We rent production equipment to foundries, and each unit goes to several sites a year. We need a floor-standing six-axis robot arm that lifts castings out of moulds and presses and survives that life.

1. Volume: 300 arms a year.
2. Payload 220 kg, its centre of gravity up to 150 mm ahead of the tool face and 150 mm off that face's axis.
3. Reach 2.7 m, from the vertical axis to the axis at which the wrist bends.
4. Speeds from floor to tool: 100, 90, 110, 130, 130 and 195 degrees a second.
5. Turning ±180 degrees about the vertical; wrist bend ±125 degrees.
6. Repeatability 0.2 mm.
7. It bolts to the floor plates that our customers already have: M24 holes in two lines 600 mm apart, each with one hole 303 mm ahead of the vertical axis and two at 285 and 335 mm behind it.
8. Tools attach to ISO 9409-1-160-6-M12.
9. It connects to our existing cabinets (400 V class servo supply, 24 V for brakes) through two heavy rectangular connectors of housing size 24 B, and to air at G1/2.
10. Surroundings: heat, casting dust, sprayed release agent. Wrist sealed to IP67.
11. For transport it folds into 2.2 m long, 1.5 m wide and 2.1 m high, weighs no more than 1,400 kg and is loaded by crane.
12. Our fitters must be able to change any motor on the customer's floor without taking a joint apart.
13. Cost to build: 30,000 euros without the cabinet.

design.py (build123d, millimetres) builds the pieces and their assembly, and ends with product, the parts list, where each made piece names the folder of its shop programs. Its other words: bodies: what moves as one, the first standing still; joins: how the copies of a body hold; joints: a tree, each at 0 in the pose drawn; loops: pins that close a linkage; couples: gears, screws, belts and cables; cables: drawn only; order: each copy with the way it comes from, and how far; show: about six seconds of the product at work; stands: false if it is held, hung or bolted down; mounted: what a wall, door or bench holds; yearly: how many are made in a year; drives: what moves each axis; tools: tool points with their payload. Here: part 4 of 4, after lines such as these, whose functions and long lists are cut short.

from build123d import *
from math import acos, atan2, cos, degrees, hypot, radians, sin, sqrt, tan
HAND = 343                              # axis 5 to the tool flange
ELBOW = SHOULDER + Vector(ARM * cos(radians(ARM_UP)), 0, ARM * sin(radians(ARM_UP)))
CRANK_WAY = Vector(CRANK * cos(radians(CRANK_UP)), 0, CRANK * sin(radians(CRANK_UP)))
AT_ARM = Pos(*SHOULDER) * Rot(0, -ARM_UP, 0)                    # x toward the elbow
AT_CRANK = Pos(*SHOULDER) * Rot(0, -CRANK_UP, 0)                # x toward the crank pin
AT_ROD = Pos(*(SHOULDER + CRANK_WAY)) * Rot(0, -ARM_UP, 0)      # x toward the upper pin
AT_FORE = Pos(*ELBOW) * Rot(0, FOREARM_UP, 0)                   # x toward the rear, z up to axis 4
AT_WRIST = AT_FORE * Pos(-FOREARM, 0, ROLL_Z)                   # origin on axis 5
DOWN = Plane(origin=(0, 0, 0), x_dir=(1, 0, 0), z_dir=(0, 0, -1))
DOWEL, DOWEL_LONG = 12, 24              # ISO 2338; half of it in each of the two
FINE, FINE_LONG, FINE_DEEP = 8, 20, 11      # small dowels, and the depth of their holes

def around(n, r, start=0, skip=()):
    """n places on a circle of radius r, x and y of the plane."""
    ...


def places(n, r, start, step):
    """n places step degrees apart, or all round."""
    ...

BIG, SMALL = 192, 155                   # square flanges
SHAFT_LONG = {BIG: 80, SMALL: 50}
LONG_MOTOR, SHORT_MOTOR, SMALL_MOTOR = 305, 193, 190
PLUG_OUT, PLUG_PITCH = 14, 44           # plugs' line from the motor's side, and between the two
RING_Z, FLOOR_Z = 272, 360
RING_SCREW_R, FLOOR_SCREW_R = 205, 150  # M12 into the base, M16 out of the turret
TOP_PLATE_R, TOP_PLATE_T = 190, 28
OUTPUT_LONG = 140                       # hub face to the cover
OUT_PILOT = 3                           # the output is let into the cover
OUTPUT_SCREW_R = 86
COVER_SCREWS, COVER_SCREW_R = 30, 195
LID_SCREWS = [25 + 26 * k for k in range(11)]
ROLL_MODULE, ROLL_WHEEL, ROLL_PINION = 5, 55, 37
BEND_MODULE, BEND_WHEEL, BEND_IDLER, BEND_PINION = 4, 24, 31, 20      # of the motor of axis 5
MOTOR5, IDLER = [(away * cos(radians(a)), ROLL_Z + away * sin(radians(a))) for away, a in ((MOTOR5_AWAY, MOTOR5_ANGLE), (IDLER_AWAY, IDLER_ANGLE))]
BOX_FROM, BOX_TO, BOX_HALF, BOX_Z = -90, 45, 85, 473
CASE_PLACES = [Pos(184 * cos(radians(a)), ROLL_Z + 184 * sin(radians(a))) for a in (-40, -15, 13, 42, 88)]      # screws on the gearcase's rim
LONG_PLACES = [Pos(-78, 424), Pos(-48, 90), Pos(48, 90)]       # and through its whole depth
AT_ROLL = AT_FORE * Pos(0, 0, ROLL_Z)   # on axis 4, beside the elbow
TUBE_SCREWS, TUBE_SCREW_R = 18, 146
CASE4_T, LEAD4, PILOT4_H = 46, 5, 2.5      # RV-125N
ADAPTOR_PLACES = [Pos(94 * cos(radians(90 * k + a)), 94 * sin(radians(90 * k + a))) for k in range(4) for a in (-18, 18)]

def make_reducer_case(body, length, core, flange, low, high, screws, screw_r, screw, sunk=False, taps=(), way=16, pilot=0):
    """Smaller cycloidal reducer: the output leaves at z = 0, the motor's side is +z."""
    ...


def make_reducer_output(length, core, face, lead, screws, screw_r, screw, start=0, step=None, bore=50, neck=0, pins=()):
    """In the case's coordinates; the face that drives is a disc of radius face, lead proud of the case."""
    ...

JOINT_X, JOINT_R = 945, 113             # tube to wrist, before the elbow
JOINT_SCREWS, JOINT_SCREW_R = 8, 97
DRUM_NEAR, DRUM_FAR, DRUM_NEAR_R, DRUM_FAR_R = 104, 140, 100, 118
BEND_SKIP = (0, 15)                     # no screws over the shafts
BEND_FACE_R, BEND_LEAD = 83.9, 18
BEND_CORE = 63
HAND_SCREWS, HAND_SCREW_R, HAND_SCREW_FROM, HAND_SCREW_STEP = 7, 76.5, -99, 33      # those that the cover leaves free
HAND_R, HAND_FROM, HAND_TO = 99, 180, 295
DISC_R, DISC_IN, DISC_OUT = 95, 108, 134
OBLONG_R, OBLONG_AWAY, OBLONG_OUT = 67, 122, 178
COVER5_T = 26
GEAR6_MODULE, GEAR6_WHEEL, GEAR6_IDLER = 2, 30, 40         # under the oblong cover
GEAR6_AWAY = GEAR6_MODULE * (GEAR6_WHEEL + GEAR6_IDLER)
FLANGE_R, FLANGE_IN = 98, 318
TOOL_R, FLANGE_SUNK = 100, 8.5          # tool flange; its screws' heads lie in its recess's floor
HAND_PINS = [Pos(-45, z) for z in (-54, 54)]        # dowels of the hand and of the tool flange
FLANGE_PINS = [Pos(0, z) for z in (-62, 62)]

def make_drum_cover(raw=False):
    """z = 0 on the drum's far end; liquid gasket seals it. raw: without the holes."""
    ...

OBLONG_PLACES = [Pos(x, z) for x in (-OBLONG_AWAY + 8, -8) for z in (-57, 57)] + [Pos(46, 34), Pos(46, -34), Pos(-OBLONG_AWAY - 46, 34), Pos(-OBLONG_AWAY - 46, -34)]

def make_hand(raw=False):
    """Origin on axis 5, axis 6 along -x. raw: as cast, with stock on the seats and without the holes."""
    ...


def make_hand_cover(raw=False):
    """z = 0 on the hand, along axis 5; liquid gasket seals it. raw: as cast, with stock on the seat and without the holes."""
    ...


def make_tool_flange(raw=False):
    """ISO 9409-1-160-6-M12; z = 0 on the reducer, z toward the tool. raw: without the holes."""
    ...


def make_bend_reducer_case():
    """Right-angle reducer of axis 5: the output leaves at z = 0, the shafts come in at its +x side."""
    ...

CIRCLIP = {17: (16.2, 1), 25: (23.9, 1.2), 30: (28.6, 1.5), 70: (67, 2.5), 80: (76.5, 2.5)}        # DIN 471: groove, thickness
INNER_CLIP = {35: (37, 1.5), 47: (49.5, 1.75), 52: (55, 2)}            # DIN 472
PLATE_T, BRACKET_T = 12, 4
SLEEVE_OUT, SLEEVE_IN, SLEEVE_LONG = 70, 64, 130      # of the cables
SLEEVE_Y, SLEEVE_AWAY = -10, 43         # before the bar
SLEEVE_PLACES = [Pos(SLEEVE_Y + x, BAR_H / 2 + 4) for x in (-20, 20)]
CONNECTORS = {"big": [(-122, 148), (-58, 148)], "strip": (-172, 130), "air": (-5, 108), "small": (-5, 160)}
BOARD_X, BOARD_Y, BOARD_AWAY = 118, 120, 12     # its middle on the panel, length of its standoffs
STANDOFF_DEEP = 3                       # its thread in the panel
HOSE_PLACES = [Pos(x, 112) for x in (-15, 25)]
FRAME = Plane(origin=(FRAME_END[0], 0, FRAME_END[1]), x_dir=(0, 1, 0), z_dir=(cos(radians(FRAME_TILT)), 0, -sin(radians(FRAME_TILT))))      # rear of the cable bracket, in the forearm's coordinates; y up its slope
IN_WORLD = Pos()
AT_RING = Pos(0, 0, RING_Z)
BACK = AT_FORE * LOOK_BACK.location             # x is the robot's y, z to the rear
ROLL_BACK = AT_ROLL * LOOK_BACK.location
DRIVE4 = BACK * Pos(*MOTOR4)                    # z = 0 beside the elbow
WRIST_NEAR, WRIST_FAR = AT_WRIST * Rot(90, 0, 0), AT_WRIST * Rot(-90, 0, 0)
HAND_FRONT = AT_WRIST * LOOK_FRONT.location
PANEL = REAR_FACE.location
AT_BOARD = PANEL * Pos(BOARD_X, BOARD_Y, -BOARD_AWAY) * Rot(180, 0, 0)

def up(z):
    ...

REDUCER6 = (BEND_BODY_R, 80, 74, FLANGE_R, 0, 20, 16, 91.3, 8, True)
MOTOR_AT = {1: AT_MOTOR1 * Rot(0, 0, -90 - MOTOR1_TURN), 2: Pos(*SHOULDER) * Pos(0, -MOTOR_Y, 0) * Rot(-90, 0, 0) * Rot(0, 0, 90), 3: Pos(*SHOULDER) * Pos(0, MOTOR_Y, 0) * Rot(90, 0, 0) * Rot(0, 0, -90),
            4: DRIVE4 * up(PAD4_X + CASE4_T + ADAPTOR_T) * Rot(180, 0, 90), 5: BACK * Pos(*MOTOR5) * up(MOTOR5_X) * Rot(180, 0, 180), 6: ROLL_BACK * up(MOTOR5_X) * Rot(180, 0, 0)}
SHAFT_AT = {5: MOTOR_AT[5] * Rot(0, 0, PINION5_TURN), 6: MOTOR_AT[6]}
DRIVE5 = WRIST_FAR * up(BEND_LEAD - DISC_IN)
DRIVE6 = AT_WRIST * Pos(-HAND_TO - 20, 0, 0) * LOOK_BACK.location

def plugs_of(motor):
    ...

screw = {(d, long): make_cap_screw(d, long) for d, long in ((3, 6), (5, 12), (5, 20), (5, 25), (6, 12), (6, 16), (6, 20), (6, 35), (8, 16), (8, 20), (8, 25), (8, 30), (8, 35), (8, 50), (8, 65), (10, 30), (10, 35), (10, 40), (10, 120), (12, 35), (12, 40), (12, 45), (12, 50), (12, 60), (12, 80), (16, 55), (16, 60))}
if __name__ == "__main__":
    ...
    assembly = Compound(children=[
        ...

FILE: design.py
        *[ROLL_BACK * up(25 - JOINT_X) * q * screw[12, 45] for q in around(JOINT_SCREWS, JOINT_SCREW_R, 22.5)],  # Wrist screw
        DRIVE5 * make_bend_reducer_case(),  # Bend reducer case-1
        DRIVE5 * make_reducer_output(BEND_CORE, 74, BEND_FACE_R, BEND_LEAD, HAND_SCREWS, HAND_SCREW_R, 10, HAND_SCREW_FROM, HAND_SCREW_STEP, bore=BEND_CORE + BEND_LEAD, pins=HAND_PINS),  # Bend reducer output-1
        *[DRIVE5 * up(150) * q * screw[8, 35] for q in around(16, 96, 11.25, BEND_SKIP)],  # Bend reducer screw
        WRIST_FAR * up(DRUM_FAR) * make_drum_cover(),  # Drum cover-1
        *[WRIST_FAR * up(DRUM_FAR + 10) * q * screw[6, 20] for q in around(8, 111)],  # Drum cover screw
        AT_WRIST * make_hand(),  # Hand-1
        *[WRIST_NEAR * up(DISC_OUT) * q * screw[10, 40] for q in places(HAND_SCREWS, HAND_SCREW_R, HAND_SCREW_FROM, HAND_SCREW_STEP)],  # Hand screw
        WRIST_NEAR * up(OBLONG_OUT) * make_hand_cover(),  # Hand cover-1
        *[WRIST_NEAR * up(OBLONG_OUT + COVER5_T - 6) * q * screw[6, 35] for q in OBLONG_PLACES],  # Hand cover screw
        DRIVE6 * make_reducer_case(*REDUCER6),  # Flange reducer case-1
        DRIVE6 * make_reducer_output(80, 74, 74, 3, 12, 40, 8, bore=0, neck=HAND_TO + 20 - 80 - GEAR6_AWAY - 13.5, pins=FLANGE_PINS),  # Flange reducer output-1
        *[HAND_FRONT * up(HAND_TO + 11) * q * screw[8, 25] for q in around(16, 91.3, 11.25)],  # Flange reducer screw
        HAND_FRONT * up(FLANGE_IN) * make_tool_flange(),  # Tool flange-1
        *[HAND_FRONT * up(HAND - 8 - FLANGE_SUNK) * q * screw[8, 20] for q in around(12, 40)],  # Tool flange screw
    ])


def copies(name, n, first=1):
    return [f"{name}-{k}" for k in range(first, first + n)]


def made(folder, material, finish=None):
    return {"folder": folder, "material": material, **({"finish": finish} if finish else {})}


def bought(name, grams, finish="grey paint", **more):
    return {"bought": name, "grams": grams, "finish": finish, **more}


def tapped(d, depth, at, plane):
    """Threads of a bought unit, into the face of the plane."""
    pitch = {6: 1, 8: 1.25, 10: 1.5, 12: 1.75, 16: 2}[d]
    frame = plane.location
    return [{"male": False, "d": d, "pitch": pitch, "from": list((frame * q).position), "to": list((frame * q * Pos(0, 0, -depth)).position)} for q in at]


GREY, BLACK, STEEL = "#b4b8ba paint", "black paint", "zinc steel"
IRON = "ductile iron"
SCREWS = {"Coil plate screw": "M8x16", "Gearcase cover screw": "M8x16", "Small connector screw": "M5x12", "Gear screw": "M8x25", "Pinion end screw": "M6x20", "Panel screw": "M6x16", "Board screw": "M3x6", "Bridge screw": "M8x50", "Connector screw": "M5x12", "Strip screw": "M5x20", "Ring screw": "M12x80", "Floor screw": "M16x60", "Lid screw": "M8x30", "Output screw": "M16x55",
          "Cover screw": "M10x35", "Pad screw": "M12x60", "Motor screw": "M12x40", "Hub screw": "M12x60", "Crank screw": "M12x50", "Tail pin screw": "M12x35",
          "Elbow screw": "M10x30", "Wheel screw": "M10x30", "Pinion screw": "M10x30", "Roll reducer screw": "M8x65", "Adaptor screw": "M8x30", "Gearcase screw": "M10x40", "Long gearcase screw": "M10x120",
          "Small motor screw": "M10x30", "Plate screw": "M10x30", "Hose box screw": "M6x20", "Coupling screw": "M5x25", "Bracket screw": "M8x16", "Sleeve screw": "M6x12", "Tube screw": "M10x35", "Wrist screw": "M12x45", "Bend reducer screw": "M8x35",
          "Drum cover screw": "M6x20", "Hand screw": "M10x40", "Hand cover screw": "M6x35", "Flange reducer screw": "M8x25", "Tool flange screw": "M8x20"}
BIG_SERVO, SHORT_SERVO, SMALL_SERVO = "servo motor 400 V 60 N m, flange 192, brake, encoder", "servo motor 400 V 18 N m, flange 192, brake, encoder", "servo motor 400 V 11 N m, flange 155, brake, encoder"
RV1, RV2, RV3, RV4, RV5, RV6, BEVEL6 = "Nabtesco RV-320C reducer", "Nabtesco RV-700N reducer", "Nabtesco RV-500N reducer", "Nabtesco RV-125N reducer", "Nabtesco RD2 right-angle reducer 125", "Nabtesco RD2 right-angle reducer 80", "right-angle bevel gearbox set 1:1"


def plug_threads(square, length):
    return [{"male": True, "d": 23, "pitch": 1, "from": [(square - 6) / 2 + PLUG_OUT, y, 70 - length], "to": [(square - 6) / 2 + PLUG_OUT, y, 58 - length]} for y in (-PLUG_PITCH / 2, PLUG_PITCH / 2)]


pieces = {
    "Base": made("base", IRON, GREY),
    "Connector panel": made("connector_panel", "mild steel S235", BLACK),
    "Blank panel": made("blank_panel", "mild steel S235", BLACK),
    "Cable bridge": made("cable_bridge", "mild steel S235", BLACK),
    "Bridge sleeve": bought("distance sleeve 8.4 x 16 x 30", 32, "zinc steel"),
    "Bridge grip": bought("split cable grommet, hole 108", 90, "black rubber"),
    "Lid grip": bought("split cable grommet, hole 116", 110, "black rubber"),
    "Board standoff": bought("hexagon standoff M3 x 12", 2, "zinc steel", threads=[{"male": True, "d": 3, "pitch": 0.5, "from": [0, 0, 0.2 - STANDOFF_DEEP], "to": [0, 0, 0]}, {"male": False, "d": 3, "pitch": 0.5, "from": [0, 0, BOARD_AWAY], "to": [0, 0, BOARD_AWAY - 8]}]),
    "Memory board": made("memory_board", "FR4", "green plastic"),
    "Heavy connector": bought("heavy rectangular connector 24 B, bulkhead housing", 420, "aluminium"),
    "Small connector": bought("rectangular connector 3 A, bulkhead housing", 60, "aluminium"),
    "Terminal strip": bought("terminal strip 24 V", 90, "yellow plastic"),
    "Air inlet": bought("bulkhead fitting G1/2", 80, "brass", threads=[{"male": True, "d": 21, "pitch": 1.814, "from": [0, 0, -14], "to": [0, 0, 0]}]),
    "Air inlet nut": bought("lock nut G1/2", 18, "brass", threads=[{"male": False, "d": 21, "pitch": 1.814, "from": [0, 0, -6], "to": [0, 0, 0]}]),
    "Ring reducer case": bought(RV1, 45000, "steel"),
    "Ring reducer output": bought(RV1, 29000, "steel", threads=tapped(16, TOP_PLATE_T - 3, around(16, FLOOR_SCREW_R), Plane.XY.offset(FLOOR_Z - RING_Z))),
    "Centre gear": bought(RV1, 5000, "steel"),
    "Pinion": bought(RV1, 900, "steel"),
    "Eyebolt": bought("DIN 580 eyebolt M20", 450, STEEL, threads=[{"male": True, "d": 20, "pitch": 2.5, "from": [0, 0, -30], "to": [0, 0, 0]}]),
    "Turret": made("turret", IRON, GREY),
    "Gear room lid": made("gear_room_lid", IRON, GREY),
    "Coil plate": made("coil_plate", "mild steel S235", BLACK),
    "Motor": bought(BIG_SERVO, 34000, BLACK, threads=plug_threads(BIG, LONG_MOTOR)),
    "Motor shaft": bought(BIG_SERVO, 1300, "steel", threads=tapped(8, 20, [Pos()], Plane.XY.offset(SHAFT_LONG[BIG]))),
    "Arm input gear": bought(RV2, 900, "steel"),
    "Crank input gear": bought(RV3, 900, "steel"),
    "Crank reducer case": bought(RV3, 28000, "steel"),
    "Crank reducer output": bought(RV3, 29000, "steel", threads=tapped(16, 34, around(12, OUTPUT_SCREW_R), Plane.XY.offset(OUTPUT_LONG + OUT_PILOT))),
    "Arm reducer case": bought(RV2, 43000, "steel"),

    "Arm reducer output": bought(RV2, 50000, "steel", threads=tapped(16, 34, around(12, OUTPUT_SCREW_R), Plane.XY.offset(OUTPUT_LONG + OUT_PILOT))),
    "Gearbox cover": made("gearbox_cover", IRON, GREY),
    "Motor pad": made("motor_pad", IRON, GREY),
    "Arm": made("arm", IRON, GREY),
    "Buffer": bought("rubber buffer 40x26 with M10 stud", 60, "black rubber", threads=[{"male": True, "d": 10, "pitch": 1.5, "from": [0, 0, -16], "to": [0, 0, 0]}]),
    "Rubber pad": bought("rubber pad 84x32x20 with M8 stud", 75, "black rubber", threads=[{"male": True, "d": 8, "pitch": 1.25, "from": [0, 0, -16], "to": [0, 0, 0]}]),
    "Elbow bearing cup": bought("taper roller bearing 32018", 700, "steel"),
    "Elbow bearing cone": bought("taper roller bearing 32018", 1000, "steel"),
    "Elbow seal": bought("Nilos ring 32018 AV", 45, "steel"),
    "Dowel": {"bought": f"ISO2338 {DOWEL}x{DOWEL_LONG}"},
    "Small dowel": {"bought": f"ISO2338 {FINE}x{FINE_LONG}"},
    "Grease nipple": bought("grease nipple DIN 71412 M6", 3, STEEL, threads=[{"male": True, "d": 6, "pitch": 1, "from": [0, 0, -5.5], "to": [0, 0, 0]}]),
    "Crank": made("crank", IRON, GREY),
    "Crank pin": made("crank_pin", "alloy steel 42CrMo4"),
    "Thick spacer": made("thick_spacer", "steel C45"),
    "Rod": made("rod", IRON, GREY),
    "Needle bearing cup": bought("needle roller bearing NA 6909", 260, "steel"),
    "Needle bearing sleeve": bought("needle roller bearing NA 6909", 140, "steel"),
    "Thin spacer": made("thin_spacer", "steel C45"),
    "Tail pin": made("tail_pin", "alloy steel 42CrMo4"),
    "Pin disc": made("pin_disc", "steel C45", STEEL),
    "Forearm housing": made("forearm_housing", "aluminium A356", GREY),
    "Near elbow pin": made("near_elbow_pin", "alloy steel 42CrMo4"),
    "Far elbow pin": made("far_elbow_pin", "alloy steel 42CrMo4", GREY),
    "Elbow cap": made("elbow_cap", "mild steel S235", GREY),
    "Roll bearing outer ring": bought("crossed roller bearing 200x280x30", 3300, "steel"),
    "Roll bearing inner ring": bought("crossed roller bearing 200x280x30", 3000, "steel"),
    "Retainer": made("retainer", IRON, GREY),
    "Roll hub": made("roll_hub", IRON, GREY),
    "Roll seal": bought("shaft seal 230x260x15", 260, "black rubber"),
    "Roll spacer": made("roll_spacer", "steel C45"),
    "Roll wheel": made("roll_wheel", "case-hardening steel 16MnCr5"),
    "Roll pinion": made("roll_pinion", "case-hardening steel 16MnCr5"),
    "Roll reducer case": bought(RV4, 10500, GREY, threads=tapped(8, 20, ADAPTOR_PLACES, Plane.XY.offset(CASE4_T))),
    "Roll reducer output": bought(RV4, 3200, "steel", threads=tapped(10, 17, around(8, 38), DOWN.offset(LEAD4))),
    "Roll input gear": bought(RV4, 600, "steel"),
    "Motor adaptor": made("motor_adaptor", "aluminium A356"),
    "Roll motor": bought(SHORT_SERVO, 18000, BLACK, threads=plug_threads(BIG, SHORT_MOTOR)),
    "Roll motor shaft": bought(SHORT_SERVO, 1300, "steel", threads=tapped(8, 20, [Pos()], Plane.XY.offset(SHAFT_LONG[BIG]))),
    "Gearcase": made("gearcase", "aluminium A356", GREY),
    "Gearcase cover": made("gearcase_cover", "mild steel S235", GREY),
    "Small motor": bought(SMALL_SERVO, 11500, BLACK, threads=plug_threads(SMALL, SMALL_MOTOR)),
    "Small motor shaft": bought(SMALL_SERVO, 480, "steel", threads=tapped(6, 20, [Pos()], Plane.XY.offset(SHAFT_LONG[SMALL]))),
    "Motor plug": bought("round metal plug M23", 70, "nickel", threads=[{"male": False, "d": 23, "pitch": 1, "from": [0, 0, 0], "to": [0, 0, 13]}]),
    "Shaft key": made("shaft_key", "steel C45"),
    "Small shaft key": made("small_shaft_key", "steel C45"),
    "Bend pinion": made("bend_pinion", "case-hardening steel 16MnCr5"),
    "Bend idler": made("bend_idler", "case-hardening steel 16MnCr5"),
    "Idler bearing cup": bought("ball bearing 6205", 70, "steel"),
    "Idler bearing cone": bought("ball bearing 6205", 60, "steel"),
    "Idler pin": made("idler_pin", "alloy steel 42CrMo4"),
    "Bend shaft": made("bend_shaft", "case-hardening steel 16MnCr5"),
    "Rear bearing cup": bought("ball bearing 6216", 800, "steel"),
    "Rear bearing cone": bought("ball bearing 6216", 600, "steel"),
    "Front bearing cup": bought("ball bearing 6014", 330, "steel"),
    "Front bearing cone": bought("ball bearing 6014", 280, "steel"),
    "Bend input gear": bought(RV5, 160, "steel"),
    "Flange shaft": made("flange_shaft", "alloy steel 42CrMo4"),
    "Inner bearing cup": bought("ball bearing 61906", 35, "steel"),
    "Inner bearing cone": bought("ball bearing 61906", 28, "steel"),
    "Drive bevel": bought(BEVEL6, 70, "steel"),
    "Cross shaft": made("cross_shaft", "alloy steel 42CrMo4"),
    "Cross bevel": bought(BEVEL6, 320, "steel"),
    "Hand bearing cup": bought("ball bearing 6005", 45, "steel"),
    "Hand bearing cone": bought("ball bearing 6005", 35, "steel"),
    "Cross wheel": made("cross_wheel", "case-hardening steel 16MnCr5"),
    "Hand idler": made("hand_idler", "case-hardening steel 16MnCr5"),
    "Hand idler bearing cup": bought("ball bearing 6003", 22, "steel"),
    "Hand idler bearing cone": bought("ball bearing 6003", 18, "steel"),
    "Hand idler pin": made("hand_idler_pin", "alloy steel 42CrMo4"),
    "Hand wheel": made("cross_wheel", "case-hardening steel 16MnCr5"),
    "Pinion disc": made("pinion_disc", "steel C45", STEEL),
    "Bend tube": made("bend_tube", "steel C45"),
    "Bend nose": made("bend_nose", "alloy steel 42CrMo4"),
    "Flange tube": made("flange_tube", "steel C45"),
    "Flange nose": made("flange_nose", "alloy steel 42CrMo4"),
    "Oil plug": bought("screw plug DIN 908 M16x1.5", 24, STEEL, threads=[{"male": True, "d": 16, "pitch": 1.5, "from": [0, 0, -12], "to": [0, 0, 0]}]),
    **{f"{kind} {d}": bought(f"{norm} {d}x{thick:g}", max(1, round(0.013 * d**2 * thick / 5)), "steel", material="spring steel") for kind, norm, sizes in (("Circlip", "DIN 471", CIRCLIP), ("Inner circlip", "DIN 472", INNER_CLIP)) for d, (_, thick) in sizes.items()},
    "Flange input shaft": bought(RV6, 430, "steel"),
    "Lifting plate": made("lifting_plate", "mild steel S235", GREY),
    "Coupling block": bought("block of three air couplings", 160, "aluminium"),
    "Hose box": bought("connector box of the dress pack", 900, BLACK, threads=tapped(6, 11, HOSE_PLACES, Plane.XY.offset(BOX_Z))),
    "Cable bracket": made("cable_bracket", "mild steel S235", BLACK),
    "Near bracket arm": made("near_bracket_arm", "mild steel S235", BLACK),
    "Far bracket arm": made("far_bracket_arm", "mild steel S235", BLACK),
    "Cable sleeve": bought("cable sleeve with foot, bore 64", 180, "black plastic", threads=tapped(6, 10, SLEEVE_PLACES, Plane.XY.offset(-BRACKET_T))),
    "Tube": made("tube", "aluminium A356", GREY),
    "Wrist housing": made("wrist_housing", "aluminium A356", GREY),
    "Bend reducer case": bought(RV5, 8500, "steel"),
    "Bend reducer output": bought(RV5, 7500, "steel", threads=tapped(10, 17, places(HAND_SCREWS, HAND_SCREW_R, HAND_SCREW_FROM, HAND_SCREW_STEP), DOWN.offset(BEND_LEAD))),
    "Drum cover": made("drum_cover", "aluminium 6061-T6", GREY),
    "Hand": made("hand", "aluminium A356", GREY),
    "Hand cover": made("hand_cover", "aluminium A356", GREY),
    "Flange reducer case": bought(RV6, 5000, BLACK),
    "Flange reducer output": bought(RV6, 6000, "steel", threads=tapped(8, 13.6, around(12, 40), DOWN.offset(3))),
    "Tool flange": made("tool_flange", "alloy steel 42CrMo4", "blackened steel"),
    "Crank pin screw": {"bought": "ISO10642 M12x45"},
    "Retainer screw": {"bought": "ISO10642 M8x35"},
    **{name: {"bought": "ISO4762 " + size} for name, size in SCREWS.items()},
}


# ---------------------------------------------------------------- what moves as one
bodies = {
    "base": ["Base-1", "Dowel-1"],
    "turret": ["Ring reducer output-1", "Dowel-2", *copies("Small dowel", 6), "Turret-1", *copies("Floor screw", 16), "Gear room lid-1", "Lid grip-1", "Coil plate-1", *copies("Coil plate screw", 2), *copies("Lid screw", len(LID_SCREWS)), "Eyebolt-2", *copies("Motor", 3), *copies("Motor screw", 12), *copies("Motor plug", 6),
               "Arm reducer output-1", "Crank reducer output-1", "Gearbox cover-1", *copies("Output screw", 24), *copies("Cover screw", COVER_SCREWS), *copies("Motor pad", 2), *copies("Pad screw", 8)],
    "centre gear": ["Centre gear-1"],
    "rotor 1": ["Motor shaft-1", "Pinion-1", "Shaft key-1", "Gear screw-1"],
    "rotor 2": ["Motor shaft-2", "Arm input gear-1", "Shaft key-2", "Gear screw-2"],
    "rotor 3": ["Motor shaft-3", "Crank input gear-1", "Shaft key-3", "Gear screw-3"],
    "arm": ["Arm-1", "Arm reducer case-1", *copies("Hub screw", 16), *copies("Buffer", 2), *copies("Elbow bearing cup", 2), *copies("Elbow seal", 2), "Dowel-3"],
    "crank": ["Crank-1", "Dowel-4", "Crank reducer case-1", *copies("Crank screw", 16), "Crank pin-1", "Crank pin screw-1", "Thick spacer-1", "Needle bearing sleeve-1"],
    "rod": ["Rod-1", "Rubber pad-1", *copies("Grease nipple", 2), *copies("Needle bearing cup", 2)],
    "forearm": ["Forearm housing-1", *copies("Small dowel", 4, 7), "Near elbow pin-1", "Far elbow pin-1", *copies("Elbow screw", 12), "Elbow cap-1", *copies("Elbow bearing cone", 2), *copies("Thin spacer", 2), "Tail pin-1", "Pin disc-1", "Tail pin screw-1",
                "Needle bearing sleeve-2", "Roll bearing outer ring-1", "Retainer-1", *copies("Retainer screw", 16), "Roll reducer case-1", *copies("Roll reducer screw", 12), "Motor adaptor-1", *copies("Adaptor screw", 8),
                "Roll motor-1", *copies("Motor screw", 4, 13), "Gearcase-1", *copies("Gearcase screw", len(CASE_PLACES)), *copies("Long gearcase screw", len(LONG_PLACES)), *copies("Small motor", 2), *copies("Small motor screw", 8), *copies("Motor plug", 6, 7),
                "Lifting plate-1", *copies("Plate screw", 4), "Coupling block-1", *copies("Coupling screw", 2), "Hose box-1", *copies("Hose box screw", 2), "Cable bracket-1", "Near bracket arm-1", "Far bracket arm-1", "Cable sleeve-1", *copies("Sleeve screw", 2), *copies("Bracket screw", 4), "Idler pin-1", "Idler bearing cone-1", "Circlip 25-1", "Oil plug-1", "Roll seal-1", "Gearcase cover-1", *copies("Gearcase cover screw", 4)],
    "rotor 4": ["Roll motor shaft-1", "Roll input gear-1", "Shaft key-4", "Gear screw-4"],
    "rotor 5": ["Small motor shaft-1", "Bend pinion-1", "Small shaft key-1", "Pinion disc-1", "Pinion end screw-1"],
    "bend idler": ["Bend idler-1", "Idler bearing cup-1", "Inner circlip 52-1"],
    "bend shaft": ["Bend shaft-1", "Bend tube-1", "Bend nose-1", "Rear bearing cone-1", "Circlip 80-1", "Front bearing cone-1", "Circlip 70-1", "Bend input gear-1", "Inner bearing cup-1", "Inner circlip 47-1"],
    "rotor 6": ["Small motor shaft-2", "Small shaft key-2", "Flange shaft-1", "Flange tube-1", "Flange nose-1", "Inner bearing cone-1", "Circlip 30-1", "Drive bevel-1"],
    "cross shaft": ["Cross shaft-1", "Cross bevel-1", "Cross wheel-1", "Hand bearing cone-1"],
    "hand idler": ["Hand idler-1", "Hand idler bearing cup-1", "Inner circlip 35-1"],
    "hand wheel": ["Hand wheel-1", "Hand bearing cone-2", "Flange input shaft-1"],
    "roll pinion": ["Roll reducer output-1", "Roll pinion-1", *copies("Pinion screw", 8)],
    "roll": ["Roll bearing inner ring-1", "Roll hub-1", "Roll spacer-1", "Roll wheel-1", *copies("Wheel screw", 12), "Tube-1", *copies("Tube screw", TUBE_SCREWS), "Wrist housing-1", *copies("Wrist screw", JOINT_SCREWS),
             "Bend reducer case-1", *copies("Bend reducer screw", 14), "Drum cover-1", *copies("Drum cover screw", 8), "Rear bearing cup-1", "Front bearing cup-1"],
    "bend": ["Bend reducer output-1", *copies("Small dowel", 2, 11), "Hand-1", *copies("Hand screw", HAND_SCREWS), "Hand cover-1", *copies("Hand cover screw", len(OBLONG_PLACES)), "Flange reducer case-1", *copies("Flange reducer screw", 16),
             "Hand idler pin-1", "Hand idler bearing cone-1", "Circlip 17-1", *copies("Hand bearing cup", 2), *copies("Inner circlip 47", 2, 2)],
    "flange": ["Flange reducer output-1", *copies("Small dowel", 2, 13), "Tool flange-1", *copies("Tool flange screw", 12)],
}


def xyz(v):
    return [round(c, 4) + 0 for c in (v.X, v.Y, v.Z)]


def spot(place):
    return xyz(place.position)


def ahead(place, *way):
    """A way of the place's own frame, in the robot's."""
    return xyz((place * Pos(*way)).position - place.position)


REAR, TOP = ahead(AT_FORE, 1, 0, 0), ahead(AT_FORE, 0, 0, 1)
FRONT, UNDER = [-c for c in REAR], [-c for c in TOP]
NEAR_WAY, FAR_WAY, UP, OFF_BASE = [0, -1, 0], [0, 1, 0], [0, 0, 1], ahead(PANEL, 0, 0, 1)


def hinge(name, on, moves, place, axis, turn=None):
    return {"name": name, "type": "hinge", "on": on, "moves": moves, "at": spot(place), "axis": axis, **({"range": turn} if turn else {})}


joints = [
    hinge("J1", "base", "turret", AT_RING, UP, [-180, 180]),
    hinge("J2", "turret", "arm", AT_ARM, FAR_WAY, [-165, 5]),
    hinge("J3", "arm", "forearm", AT_FORE, FAR_WAY, [-6, 122]),        # the rod's rubber pad meets the reducer of axis 3 at the upper end
    hinge("J4", "forearm", "roll", AT_ROLL, REAR, [-280, 280]),
    hinge("J5", "roll", "bend", AT_WRIST, FAR_WAY, [-125, 125]),
    hinge("J6", "bend", "flange", AT_WRIST, FRONT, [-2700, 2700]),
    hinge("crank", "turret", "crank", AT_CRANK, FAR_WAY),
    hinge("rod", "crank", "rod", AT_ROD, FAR_WAY),
    hinge("centre gear", "turret", "centre gear", AT_RING, UP),
    hinge("roll pinion", "forearm", "roll pinion", DRIVE4, REAR),
    hinge("bend shaft", "forearm", "bend shaft", AT_ROLL, REAR),
    hinge("bend idler", "forearm", "bend idler", BACK * Pos(*IDLER), REAR),
    hinge("cross shaft", "bend", "cross shaft", AT_WRIST, NEAR_WAY),
    hinge("hand idler", "bend", "hand idler", AT_WRIST * Pos(-GEAR6_AWAY / 2, 0, 0), NEAR_WAY),
    hinge("hand wheel", "bend", "hand wheel", AT_WRIST * Pos(-GEAR6_AWAY, 0, 0), NEAR_WAY),
    *[hinge(f"rotor {k}", "turret" if k < 4 else "forearm", f"rotor {k}", MOTOR_AT[k], UP if k == 1 else FAR_WAY if k < 4 else REAR) for k in MOTOR_AT],
]
RATIO = {"ring": 35.6, "motor 1": 3.55, "J2": 203.5, "J3": 159, "J4": 81, "J5": 110, "J6": 91}       # of the bought reducers and the centre gear
couples = [
    {"follows": "centre gear", "drive": "J1", "ratio": -RATIO["ring"], "between": ["Centre gear-1", "Ring reducer output-1"], "unit": True},
    {"follows": "rotor 1", "drive": "centre gear", "ratio": -RATIO["motor 1"], "between": ["Pinion-1", "Centre gear-1"], "unit": True},
    {"follows": "rotor 2", "drive": "J2", "ratio": -RATIO["J2"], "between": ["Arm input gear-1", "Arm reducer case-1"], "unit": True},
    {"follows": "rotor 3", "drive": "crank", "ratio": -RATIO["J3"], "between": ["Crank input gear-1", "Crank reducer case-1"], "unit": True},
    {"follows": "roll pinion", "drive": "J4", "ratio": -ROLL_WHEEL / ROLL_PINION, "between": ["Roll pinion-1", "Roll wheel-1"]},
    {"follows": "rotor 4", "drive": "roll pinion", "ratio": -RATIO["J4"], "between": ["Roll input gear-1", "Roll reducer output-1"], "unit": True},
    {"follows": "bend shaft", "drive": "J5", "ratio": RATIO["J5"], "between": ["Bend input gear-1", "Bend reducer output-1"], "unit": True},
    {"follows": "bend idler", "drive": "bend shaft", "ratio": -BEND_WHEEL / BEND_IDLER, "between": ["Bend idler-1", "Bend shaft-1"]},
    {"follows": "rotor 5", "drive": "bend idler", "ratio": -BEND_IDLER / BEND_PINION, "between": ["Bend pinion-1", "Bend idler-1"]},
    {"follows": "hand wheel", "drive": "J6", "ratio": RATIO["J6"], "between": ["Flange input shaft-1", "Flange reducer output-1"], "unit": True},
    {"follows": "hand idler", "drive": "hand wheel", "ratio": -GEAR6_WHEEL / GEAR6_IDLER, "between": ["Hand idler-1", "Hand wheel-1"]},
    {"follows": "cross shaft", "drive": "hand idler", "ratio": -GEAR6_IDLER / GEAR6_WHEEL, "between": ["Cross wheel-1", "Hand idler-1"]},
    {"follows": "rotor 6", "drive": "cross shaft", "ratio": 1, "between": ["Drive bevel-1", "Cross bevel-1"], "unit": True},
]
drives = [
    {"joint": "J1", "by": ["Motor-1", "Motor shaft-1"], "rated": 3136, "peak": 7840, "speed": 100, "brake": True},
    {"joint": "J2", "by": ["Motor-2", "Motor shaft-2"], "rated": 11000, "peak": 17500, "speed": 90, "brake": True},
    {"joint": "J3", "by": ["Motor-3", "Motor shaft-3"], "rated": 4900, "peak": 12250, "speed": 110, "brake": True, "with": "J2"},
    {"joint": "J4", "by": ["Roll motor-1", "Roll motor shaft-1"], "rated": 1820, "peak": 2500, "speed": 130, "brake": True},
    {"joint": "J5", "by": ["Small motor-1", "Small motor shaft-1"], "rated": 1225, "peak": 3060, "speed": 130, "brake": True, "with": "J4"},
    {"joint": "J6", "by": ["Small motor-2", "Small motor shaft-2"], "rated": 784, "peak": 1960, "speed": 195, "brake": True, "with": "J5"},
]
joins = [["Bridge grip-1", "Cable bridge-1", "press"], ["Lid grip-1", "Gear room lid-1", "press"], *[[f"Elbow {name}-{k}", "Arm-1", "press"] for name in ("bearing cup", "seal") for k in (1, 2)], *[[f"Dowel-{k}", name + "-1", "press"] for k, name in enumerate(("Base", "Ring reducer output", "Arm", "Crank"), 1)],
         *[[f"Small dowel-{k}", name + "-1", "press"] for k, name in enumerate([name for name in ("Turret", "Gearbox cover", "Turret", "Forearm housing", "Roll reducer case", "Bend reducer output", "Flange reducer output") for _ in (0, 1)], 1)], ["Elbow bearing cone-1", "Near elbow pin-1", "press"], ["Elbow bearing cone-2", "Far elbow pin-1", "press"], ["Elbow cap-1", "Forearm housing-1", "press"],
         *[[f"Needle bearing cup-{k}", "Rod-1", "press"] for k in (1, 2)], ["Needle bearing sleeve-1", "Crank pin-1", "press"], ["Needle bearing sleeve-2", "Tail pin-1", "press"],
         ["Roll bearing outer ring-1", "Forearm housing-1", "press"], ["Roll bearing inner ring-1", "Roll hub-1", "press"],
         *[[a + "-1", b + "-1", "press"] for a, b in (("Idler bearing cup", "Bend idler"), ("Idler bearing cone", "Idler pin"), ("Idler pin", "Gearcase"), ("Roll seal", "Retainer"), ("Rear bearing cone", "Bend shaft"), ("Bend shaft", "Bend tube"), ("Bend tube", "Bend nose"),
                                                      ("Front bearing cone", "Bend nose"), ("Bend input gear", "Bend nose"), ("Inner bearing cup", "Bend nose"), ("Flange shaft", "Flange tube"), ("Flange tube", "Flange nose"), ("Inner bearing cone", "Flange nose"), ("Drive bevel", "Flange nose"),
                                                      ("Cross bevel", "Cross shaft"), ("Cross wheel", "Cross shaft"), ("Hand idler bearing cup", "Hand idler"), ("Hand idler bearing cone", "Hand idler pin"), ("Hand idler pin", "Hand"), ("Hand wheel", "Flange input shaft"))],
         *[[a + "-1", b + "-1", "snap"] for a, b in (("Circlip 25", "Idler pin"), ("Inner circlip 52", "Bend idler"), ("Circlip 80", "Bend shaft"), ("Circlip 70", "Bend nose"), ("Inner circlip 47", "Bend nose"), ("Circlip 30", "Flange nose"), ("Circlip 17", "Hand idler pin"), ("Inner circlip 35", "Hand idler"))],
         *[[f"Inner circlip 47-{k}", "Hand-1", "snap"] for k in (2, 3)], ["Hand bearing cone-1", "Cross shaft-1", "press"], ["Hand bearing cone-2", "Flange input shaft-1", "press"],
         *[[f"{side} bracket arm-1", "Cable bracket-1", "weld"] for side in ("Near", "Far")]]      # MAG, fillets of 3 inside


def put(way, *names, travel=600):
    return {"put": list(names), "from": way, "travel": travel}


def motor_steps(k, way, motor, shaft, gear=None, key="Shaft key-1", screw="Gear screw-1", disc=None):
    """Key, gear and its screw go on the shaft first."""
    name, onto = f"motor {k}", [-c for c in way]
    steps = [{"put": [motor, shaft]}, put(ahead(SHAFT_AT.get(k, MOTOR_AT[k]), 1, 0, 0), key)]
    if gear:
        steps += [put(onto, gear), *([put(onto, disc)] if disc else []), put(onto, screw)]
    return {"group": name, "steps": steps}, put(way, "@" + name)


order = [
    {"put": ["Base-1"]},
    {"group": "cable bridge", "steps": [{"put": ["Cable bridge-1"]}, put(UP, "Bridge grip-1")]},
    put([0, 0, -1], *copies("Bridge sleeve", 2)), put([0, 0, -1], "@cable bridge"), put([0, 0, -1], *copies("Bridge screw", 2)),
    put(UP, "Eyebolt-1"), put(UP, "Dowel-1"), put(UP, "Ring reducer case-1", "Ring reducer output-1"), put(UP, *copies("Ring screw", 16)), put(UP, "Dowel-2"),
    put(UP, "Turret-1"), put(UP, *copies("Floor screw", 16)),
    put(UP, "Centre gear-1"), put(UP, *copies("Small dowel", 2)), {"put": ["Gear room lid-1"], "path": [[0, 0, 250], [900, 0, 0]]}, put(UP, *copies("Lid screw", len(LID_SCREWS)), travel=300), put(UP, "Lid grip-1"), put(UP, "Coil plate-1"), put(UP, *copies("Coil plate screw", 2)),
    *motor_steps(1, UP, "Motor-1", "Motor shaft-1", "Pinion-1"), put(UP, *copies("Motor screw", 4)),
    {"group": "arm", "steps": [{"put": ["Arm-1"]}, put(NEAR_WAY, "Elbow bearing cup-1", "Elbow bearing cone-1"), put(FAR_WAY, "Elbow bearing cup-2", "Elbow bearing cone-2"), put(NEAR_WAY, "Elbow seal-1"), put(FAR_WAY, "Elbow seal-2"), put(NEAR_WAY, "Dowel-3"),
                               put(ahead(AT_ARM, 0, 0, 1), "Buffer-2"), put(ahead(AT_ARM, 0, 0, -1), "Buffer-1")]},
    put(UP, "@arm"),
    {"group": "crank", "steps": [{"put": ["Crank-1"]}, put(FAR_WAY, "Dowel-4"), put(FAR_WAY, "Crank reducer case-1", "Crank reducer output-1"), put(FAR_WAY, *copies("Crank screw", 16))]},
    {"put": ["@crank"], "path": [[0, -5, 0], [0, 0, 600]]}, put(FAR_WAY, *copies("Output screw", 12, 13)),
    put(NEAR_WAY, "Arm reducer case-1", "Arm reducer output-1"), put(NEAR_WAY, *copies("Hub screw", 16)),
    put(NEAR_WAY, "Gearbox cover-1"), put(NEAR_WAY, *copies("Output screw", 12)), put(NEAR_WAY, *copies("Cover screw", COVER_SCREWS)),
    put(NEAR_WAY, *copies("Small dowel", 2, 3)), put(NEAR_WAY, "Motor pad-1"), put(NEAR_WAY, *copies("Pad screw", 4)), *motor_steps(2, NEAR_WAY, "Motor-2", "Motor shaft-2", "Arm input gear-1", "Shaft key-2", "Gear screw-2"), put(NEAR_WAY, *copies("Motor screw", 4, 5)),
    put(FAR_WAY, *copies("Small dowel", 2, 5)), put(FAR_WAY, "Motor pad-2"), put(FAR_WAY, *copies("Pad screw", 4, 5)), *motor_steps(3, FAR_WAY, "Motor-3", "Motor shaft-3", "Crank input gear-1", "Shaft key-3", "Gear screw-3"), put(FAR_WAY, *copies("Motor screw", 4, 9)),
    put(UP, "Forearm housing-1"), put(NEAR_WAY, "Near elbow pin-1"), put(FAR_WAY, "Far elbow pin-1"), put(NEAR_WAY, *copies("Elbow screw", 6)), put(FAR_WAY, *copies("Elbow screw", 6, 7)), put(NEAR_WAY, "Elbow cap-1"),
    put(FRONT, "Roll bearing outer ring-1", "Roll bearing inner ring-1"), put(FRONT, "Retainer-1"), put(FRONT, *copies("Retainer screw", 16)), put(FRONT, "Roll seal-1"),
    put(FRONT, "Roll hub-1"), put(REAR, "Roll spacer-1"),
    {"group": "bend shaft", "steps": [{"put": ["Bend shaft-1"]}, put(FRONT, "Rear bearing cup-1", "Rear bearing cone-1"), put(FRONT, "Circlip 80-1"), put(FRONT, "Bend tube-1"), put(FRONT, "Bend nose-1"), put(FRONT, "Front bearing cup-1", "Front bearing cone-1"), put(FRONT, "Circlip 70-1"),
                                      put(FRONT, "Inner bearing cup-1", "Inner bearing cone-1"), put(FRONT, "Inner circlip 47-1"), put(FRONT, "Bend input gear-1")]},
    put(REAR, "@bend shaft", travel=1400), put(REAR, "Roll wheel-1"), put(REAR, *copies("Wheel screw", 12)),
    {"group": "roll drive", "steps": [{"put": ["Roll reducer case-1", "Roll reducer output-1"]}, put(FRONT, "Roll pinion-1"), put(FRONT, *copies("Pinion screw", 8))]},
    put(REAR, "@roll drive"), put(REAR, *copies("Roll reducer screw", 12)),
    {"group": "flange shaft", "steps": [{"put": ["Flange shaft-1"]}, put(FRONT, "Flange tube-1"), put(FRONT, "Flange nose-1")]}, put(REAR, "@flange shaft", travel=1400), put(FRONT, "Circlip 30-1"), put(FRONT, "Drive bevel-1"),
    {"group": "gearcase", "steps": [{"put": ["Gearcase-1"]}, put(FRONT, "Idler pin-1"), {"group": "idler", "steps": [{"put": ["Bend idler-1"]}, put(REAR, "Idler bearing cup-1", "Idler bearing cone-1"), put(REAR, "Inner circlip 52-1")]}, put(FRONT, "@idler"), put(FRONT, "Circlip 25-1")]},
    put(REAR, *copies("Small dowel", 2, 7)), put(REAR, "@gearcase"), put(REAR, *copies("Gearcase screw", len(CASE_PLACES))), put(REAR, *copies("Long gearcase screw", len(LONG_PLACES))), put(REAR, "Oil plug-1"), put(NEAR_WAY, "Gearcase cover-1"), put(NEAR_WAY, *copies("Gearcase cover screw", 4)),
    put(REAR, *copies("Small dowel", 2, 9)), put(REAR, "Motor adaptor-1"), put(REAR, *copies("Adaptor screw", 8)), *motor_steps(4, REAR, "Roll motor-1", "Roll motor shaft-1", "Roll input gear-1", "Shaft key-4", "Gear screw-4"), put(REAR, *copies("Motor screw", 4, 13)),
    *motor_steps(5, REAR, "Small motor-1", "Small motor shaft-1", "Bend pinion-1", "Small shaft key-1", "Pinion end screw-1", "Pinion disc-1"), put(REAR, *copies("Small motor screw", 4)), *motor_steps(6, REAR, "Small motor-2", "Small motor shaft-2", key="Small shaft key-2"), put(REAR, *copies("Small motor screw", 4, 5)),
    {"group": "rod", "steps": [{"put": ["Rod-1"]}, put(ahead(AT_ROD, 0, 0, 1), "Rubber pad-1"), put(ahead(AT_ROD, 0, 0, -1), *copies("Grease nipple", 2)), put(FAR_WAY, "Needle bearing cup-1", "Needle bearing sleeve-1"), put(FAR_WAY, "Needle bearing cup-2", "Needle bearing sleeve-2")]},
    {"put": ["@rod"], "path": [[0, 0, -250], [1500, 0, 0]]}, {"put": ["Thick spacer-1"], "path": [[0, 0, -110], [900, 0, 0]]}, put(UNDER, *copies("Thin spacer", 2)),
    put(FAR_WAY, "Crank pin-1"), put(NEAR_WAY, "Crank pin screw-1"), put(NEAR_WAY, "Tail pin-1"), put(FAR_WAY, "Pin disc-1"), put(FAR_WAY, "Tail pin screw-1"),
    put(FRONT, "Tube-1"), put(FRONT, *copies("Tube screw", TUBE_SCREWS)), 
    {"group": "wrist", "steps": [{"put": ["Wrist housing-1"]}, put(FAR_WAY, "Bend reducer case-1", "Bend reducer output-1"), put(FAR_WAY, *copies("Bend reducer screw", 14))]},
    put(FRONT, "@wrist"), 
    {"put": copies("Wrist screw", 4), "path": [ahead(AT_FORE, 70, 0, 0), ahead(AT_FORE, 0, 0, 300)]}, {"put": copies("Wrist screw", 4, 5), "path": [ahead(AT_FORE, 70, 0, 0), ahead(AT_FORE, 0, 0, -300)]},
    {"group": "cross shaft", "steps": [{"put": ["Cross shaft-1"]}, put(FAR_WAY, "Cross bevel-1")]}, put(FAR_WAY, "@cross shaft"), put(FAR_WAY, "Drum cover-1"), put(FAR_WAY, *copies("Drum cover screw", 8)),
    put(NEAR_WAY, *copies("Small dowel", 2, 11)), put(NEAR_WAY, "Hand-1"), put(NEAR_WAY, *copies("Hand screw", HAND_SCREWS)), put(NEAR_WAY, "Flange input shaft-1"),
    put(NEAR_WAY, "Hand bearing cup-1", "Hand bearing cone-1"), put(NEAR_WAY, "Hand bearing cup-2", "Hand bearing cone-2"), put(NEAR_WAY, *copies("Inner circlip 47", 2, 2)), put(NEAR_WAY, "Cross wheel-1"), put(NEAR_WAY, "Hand idler pin-1"),
    {"group": "hand idler", "steps": [{"put": ["Hand idler-1"]}, put(NEAR_WAY, "Hand idler bearing cup-1", "Hand idler bearing cone-1"), put(NEAR_WAY, "Inner circlip 35-1")]}, put(NEAR_WAY, "@hand idler"), put(NEAR_WAY, "Circlip 17-1"), put(NEAR_WAY, "Hand wheel-1"),
    put(NEAR_WAY, "Hand cover-1"), put(NEAR_WAY, *copies("Hand cover screw", len(OBLONG_PLACES))),
    put(FRONT, "Flange reducer case-1", "Flange reducer output-1"), put(FRONT, *copies("Flange reducer screw", 16)), put(FRONT, *copies("Small dowel", 2, 13)), put(FRONT, "Tool flange-1"), put(FRONT, *copies("Tool flange screw", 12)),
    put(TOP, "Lifting plate-1"), put(TOP, *copies("Plate screw", 4)), put(TOP, "Coupling block-1"), put(TOP, *copies("Coupling screw", 2)), put(FAR_WAY, "Hose box-1"), put(TOP, *copies("Hose box screw", 2)),
    {"group": "cable bracket", "steps": [{"put": ["Cable bracket-1"]}, put(NEAR_WAY, "Near bracket arm-1"), put(FAR_WAY, "Far bracket arm-1"), put(ahead(AT_FORE * FRAME.location, 0, 0, -1), "Cable sleeve-1"), put(ahead(AT_FORE * FRAME.location, 0, 0, 1), *copies("Sleeve screw", 2))]},
    put(REAR, "@cable bracket"), put(REAR, *copies("Bracket screw", 4)),
    {"group": "panel", "steps": [{"put": ["Connector panel-1"]}, put(OFF_BASE, *copies("Heavy connector", 2)), put(OFF_BASE, *copies("Connector screw", 8)), put(OFF_BASE, "Small connector-1"), put(OFF_BASE, *copies("Small connector screw", 2)),
                                 put(OFF_BASE, "Terminal strip-1"), put(OFF_BASE, *copies("Strip screw", 2)), put(OFF_BASE, "Air inlet-1"), put([-c for c in OFF_BASE], "Air inlet nut-1")]},
    {"group": "blank panel", "steps": [{"put": ["Blank panel-1"]}, put([-c for c in OFF_BASE], *copies("Board standoff", 4)), put([-c for c in OFF_BASE], "Memory board-1"), put([-c for c in OFF_BASE], *copies("Board screw", 4))]},
    put(OFF_BASE, "@panel"), put(OFF_BASE, "@blank panel"), put(OFF_BASE, *copies("Panel screw", 8)), put(UP, "Eyebolt-2"),
    *[{"put": copies("Motor plug", 2, 2 * k - 1), "path": [ahead(MOTOR_AT[k], 0, 0, 60), ahead(MOTOR_AT[k], 300, 0, 0)]} for k in MOTOR_AT],
]

# Supply, all from the controller's cabinet: 560 V DC link, 30 A, to six servo inverters; 24 V, 8 A, for the brakes; 5 V, 2 A, for the encoders.
# Motors 1, 2 and 3, motors 4, 5 and 6: winding, thermistor and brake by the first, thick cable of each, encoder by the second; both run from the heavy connectors to a plug on the motor.
# Air goes by the blue hose, the tool's signals and power by the two grey cables, to the hose box.
COIL_X, COIL_Z, COIL_R = -38, 638, 85       # cables' reserve for axis 2, between the cheeks
POWER_D, SIGNAL_D, HOSE_D = 13, 9, 19


def line(d, finish, *points):
    return {"d": d, "finish": finish, "through": [[body, spot(place * Pos(*p))] for body, place, p in points]}


def through_base(a, b, at):
    return [("base", PANEL, (*at, -30)), ("base", IN_WORLD, (320, at[0] / 2 + a, 110)), ("base", IN_WORLD, (90, a, 90 + b)), ("base", IN_WORLD, (b, a, 186)), ("base", IN_WORLD, (b, a, 240)), ("turret", IN_WORLD, (b, a, 500))]


def through_arm(a, b):
    coil = [("turret", IN_WORLD, (COIL_X + (COIL_R - b / 3) * sin(radians(t)), a + t / 20 - 12, COIL_Z - (COIL_R - b / 3) * cos(radians(t)))) for t in range(0, 586, 45)]
    arm = (185, a, -195), (225, a, -100 + b), (420, a, -50 + b), (800, a, -30 + b), (1090, 0.8 * a, 0.7 * b - 8)
    return coil + [("arm", AT_ARM, p) for p in arm] + [("forearm", AT_FORE, p) for p in ((5, 0.8 * a, 0.6 * b - 5), (130, 0.7 * a, b / 2 - 22), (230, a / 2, b / 3 - 15))] + [("forearm", AT_FORE * FRAME.location, (SLEEVE_Y + 0.75 * a, y, 17 - b - BRACKET_T - SLEEVE_AWAY)) for y in (0, SLEEVE_LONG - 10)]


def bundle(n):
    """Place of the nth cable in the bundle."""
    return 25 - 17 * (n % 4), 17 * (n // 4) - 25


def motor_cable(k, second):
    a, b = bundle(2 * k - 2 + second)
    plug = plugs_of(k)[second]
    way = through_base(a, b, CONNECTORS["big"][second])
    if k > 3:
        side = 22 * second
        trunk = through_arm(a, b)
        way += (trunk[:-3] if k == 4 else trunk) + [("forearm", AT_FORE, p) for p in {4: [(152, -90, 0), (145, -160 - side, 22), (200, -196 - 2 * side, 50)], 5: [(445, -150, 220), (420, -305, 235), (300, -328 - side / 2, 245), (170, -325 - side / 2, 262), (120, -300 - side / 2, 315), (185, -275, 335 + 2 * side)],
                                                                     6: [(425, 10 + side, 300), (340, 130, 330 - side), (205, 125, 270 - 2 * side)]}[k]]
    elif k == 1:
        way += [("turret", IN_WORLD, (110, 10 + a / 3, 560)), ("turret", IN_WORLD, (160 + 40 * second, 10, 640))]
    else:
        side = -1 if k == 2 else 1
        way += [("turret", IN_WORLD, p) for p in (*([(-60, -90, 520), (-125, -225, 505)] if k == 2 else [(-100, 30, 505), (-155, 85, 490), (-140, 225, 500)]), (-130, 290 * side, 495), (-230, 298 * side, 448 + 12 * second), (-358, 310 * side, 501), (-446, 340 * side, 655), (-410, 440 * side, 745))]
    return line(SIGNAL_D if second else POWER_D, "black rubber", *way, ("turret" if k < 4 else "forearm", plug, (0, 0, 54)))


def dress_line(n, finish, d, at, out):
    a, b = bundle(12 + n)
    return line(d, finish, *through_base(a, b, at), *through_arm(a, b), *[("forearm", AT_FORE, p) for p in ((380, 150 + out / 3, 250), (330, 230 + out, 350), (225, 240 + out, 470), (110, 215, 455 - 12 * n), (36, 175 + 25 * n, 430))])


cables = [line(5, "#b9c22e rubber", ("base", PANEL, (CONNECTORS["strip"][0], CONNECTORS["strip"][1] - 70, 24)), ("base", PANEL, (-140, 44, 30)), ("base", PANEL, (-90, 66, 24)), ("base", PANEL, (CONNECTORS["big"][0][0] + 18, CONNECTORS["big"][0][1] - 62, 14))),      # earth
          line(5, "black rubber", ("base", AT_BOARD, (12, -23, 14)), ("base", AT_BOARD, (0, -23, 40)), ("base", PANEL, (20, 150, -50)), ("base", PANEL, (*CONNECTORS["big"][1], -30))),      # memory board
          *[motor_cable(k, second) for k in MOTOR_AT for second in (0, 1)],
          dress_line(0, "#2f6fb5 rubber", HOSE_D, CONNECTORS["air"], 0), dress_line(1, "grey rubber", POWER_D, CONNECTORS["big"][0], 60), dress_line(2, "grey rubber", POWER_D, CONNECTORS["big"][1], 85)]
show = [
    {"move": {"J1": -40, "J2": -45, "J5": 30}, "seconds": 1.5},
    {"move": {"J2": -20, "J3": 40, "J4": 150, "J6": 180}, "seconds": 1.5},
    {"move": {"J1": 100, "J5": -70}, "seconds": 1.5},
    {"move": {"J1": -20, "J2": -90, "J3": 10, "J4": 0, "J5": 0, "J6": 0}, "seconds": 1.5},
]

product = {"name": "Comau SMART5 NJ 220-2.7", "yearly": 300, "pieces": pieces, "bodies": bodies, "joins": joins, "joints": joints, "couples": couples, "drives": drives, "order": order, "show": show, "cables": cables,
           "loops": [{"between": ["rod", "forearm"], "at": xyz(ELBOW + CRANK_WAY), "axis": FAR_WAY}],
           "tools": [{"on": "Tool flange-1", "at": spot(AT_WRIST * Pos(-HAND, 0, 0)), "payload_kg": 220}],
           "stands": False, "mounted": ["Base-1"]}
